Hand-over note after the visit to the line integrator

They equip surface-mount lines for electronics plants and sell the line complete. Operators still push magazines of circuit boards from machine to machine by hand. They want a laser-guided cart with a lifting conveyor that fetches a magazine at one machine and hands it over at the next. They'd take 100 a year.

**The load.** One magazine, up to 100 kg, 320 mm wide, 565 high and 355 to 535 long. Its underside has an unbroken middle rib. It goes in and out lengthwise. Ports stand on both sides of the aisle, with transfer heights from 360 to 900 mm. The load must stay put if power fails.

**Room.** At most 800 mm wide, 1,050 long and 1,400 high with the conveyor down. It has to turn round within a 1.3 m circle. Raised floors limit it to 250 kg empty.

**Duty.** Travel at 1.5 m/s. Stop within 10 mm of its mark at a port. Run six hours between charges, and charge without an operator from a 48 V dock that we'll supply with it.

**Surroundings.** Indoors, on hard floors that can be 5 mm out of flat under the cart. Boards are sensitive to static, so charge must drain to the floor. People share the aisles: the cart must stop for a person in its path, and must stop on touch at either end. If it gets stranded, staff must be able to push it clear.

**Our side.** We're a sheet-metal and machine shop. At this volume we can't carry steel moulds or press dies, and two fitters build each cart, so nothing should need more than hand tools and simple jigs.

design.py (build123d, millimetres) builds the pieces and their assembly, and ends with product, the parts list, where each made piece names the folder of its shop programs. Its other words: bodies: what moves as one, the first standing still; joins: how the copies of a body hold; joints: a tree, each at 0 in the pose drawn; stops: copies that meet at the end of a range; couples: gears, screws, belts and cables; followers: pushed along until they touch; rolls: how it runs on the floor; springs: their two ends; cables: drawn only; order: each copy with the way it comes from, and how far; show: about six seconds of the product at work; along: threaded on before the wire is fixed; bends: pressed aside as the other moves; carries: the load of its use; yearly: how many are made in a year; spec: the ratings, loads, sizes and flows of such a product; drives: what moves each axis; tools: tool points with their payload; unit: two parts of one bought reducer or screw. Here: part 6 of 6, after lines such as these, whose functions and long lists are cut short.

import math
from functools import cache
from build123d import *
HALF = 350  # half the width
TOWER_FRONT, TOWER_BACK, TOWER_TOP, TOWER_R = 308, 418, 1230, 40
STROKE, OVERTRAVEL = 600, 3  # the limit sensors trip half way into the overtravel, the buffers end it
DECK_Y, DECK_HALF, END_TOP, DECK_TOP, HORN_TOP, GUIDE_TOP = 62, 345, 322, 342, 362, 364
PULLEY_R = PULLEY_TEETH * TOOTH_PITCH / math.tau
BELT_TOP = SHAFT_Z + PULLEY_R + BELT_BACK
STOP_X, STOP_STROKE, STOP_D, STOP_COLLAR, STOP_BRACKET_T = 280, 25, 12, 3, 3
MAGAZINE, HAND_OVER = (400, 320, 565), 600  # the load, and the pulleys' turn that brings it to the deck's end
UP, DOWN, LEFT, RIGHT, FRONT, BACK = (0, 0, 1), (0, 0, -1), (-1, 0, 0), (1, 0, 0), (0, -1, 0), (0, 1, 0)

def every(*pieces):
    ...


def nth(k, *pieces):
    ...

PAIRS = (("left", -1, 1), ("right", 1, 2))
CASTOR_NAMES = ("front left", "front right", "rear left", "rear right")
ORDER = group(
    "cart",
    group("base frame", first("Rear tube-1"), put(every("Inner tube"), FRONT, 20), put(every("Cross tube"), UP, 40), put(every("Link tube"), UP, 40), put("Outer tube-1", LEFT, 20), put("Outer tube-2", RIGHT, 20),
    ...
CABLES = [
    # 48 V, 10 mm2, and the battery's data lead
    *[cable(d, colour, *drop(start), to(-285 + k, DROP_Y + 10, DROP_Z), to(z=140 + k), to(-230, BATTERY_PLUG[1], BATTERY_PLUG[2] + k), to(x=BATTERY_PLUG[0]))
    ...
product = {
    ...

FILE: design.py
    "rolls": {"along": list(FRONT), "wheels": [*[[f"{side} wheel", f"Tread-{k}"] for side, _, k in PAIRS], *[[f"{name} castor", f"Castor wheel-{k + 1}"] for k, name in enumerate(CASTOR_NAMES)]]},
    "drives": [
        *[{"joint": f"{side} wheel", "by": nth(k, "Servo case", "Servo rotor"), "rated": 17, "peak": 51, "speed": 1200, "brake": True} for side, _, k in PAIRS],
        {"joint": "lift", "by": nth(3, "Servo case", "Servo rotor"), "rated": 1790, "peak": 5380, "speed": 100, "brake": True},
        {"joint": "conveyor", "by": ["Gearmotor case-1", "Gearmotor shaft-1"], "rated": 7.6, "peak": 15, "speed": 360, "brake": True},
        *[{"joint": f"{side} stop", "by": nth(k, "Solenoid", "Plunger"), "rated": 8, "peak": 20, "speed": 100} for side, _, k in PAIRS],
    ],
    "tools": [{"on": "Deck cover-1", "at": [0, DECK_Y, BELT_TOP], "payload_kg": 100}],  # the load stands on the belts, on each side of this point
    "carries": [{"on": every("Wear strip"), "newtons": 981}],
    "cables": CABLES,
    "order": ORDER,
    "show": [
        {"move": {"roll": 600}, "seconds": 1.3},
        {"move": {"lift": STROKE}, "seconds": 1.6},
        {"move": {"left stop": STOP_STROKE}, "seconds": 0.3},
        {"move": {"conveyor": -HAND_OVER, "load": round(math.radians(HAND_OVER) * PULLEY_R)}, "seconds": 1.1},
        {"move": {"conveyor": 0, "load": 0}, "seconds": 1.1},
        {"move": {"left stop": 0, "lift": 0}, "seconds": 1.3},
    ],
    "spec": {
        "size": [2 * HALF, 930, TOWER_TOP], "volts": 48,
        "grams": 212000,
        "loads": [
            {"on": "Stop pin-1", "newtons": 600, "way": list(LEFT), "at": [STOP_D / 2 - STOP_X, DECK_Y, BELT_TOP + 10]},  # the conveyor's peak pull
            {"on": "Tower wrap-1", "newtons": 300, "way": list(FRONT), "at": [0, TOWER_BACK, TOWER_TOP]},  # pushed by hand
        ],
    },
}
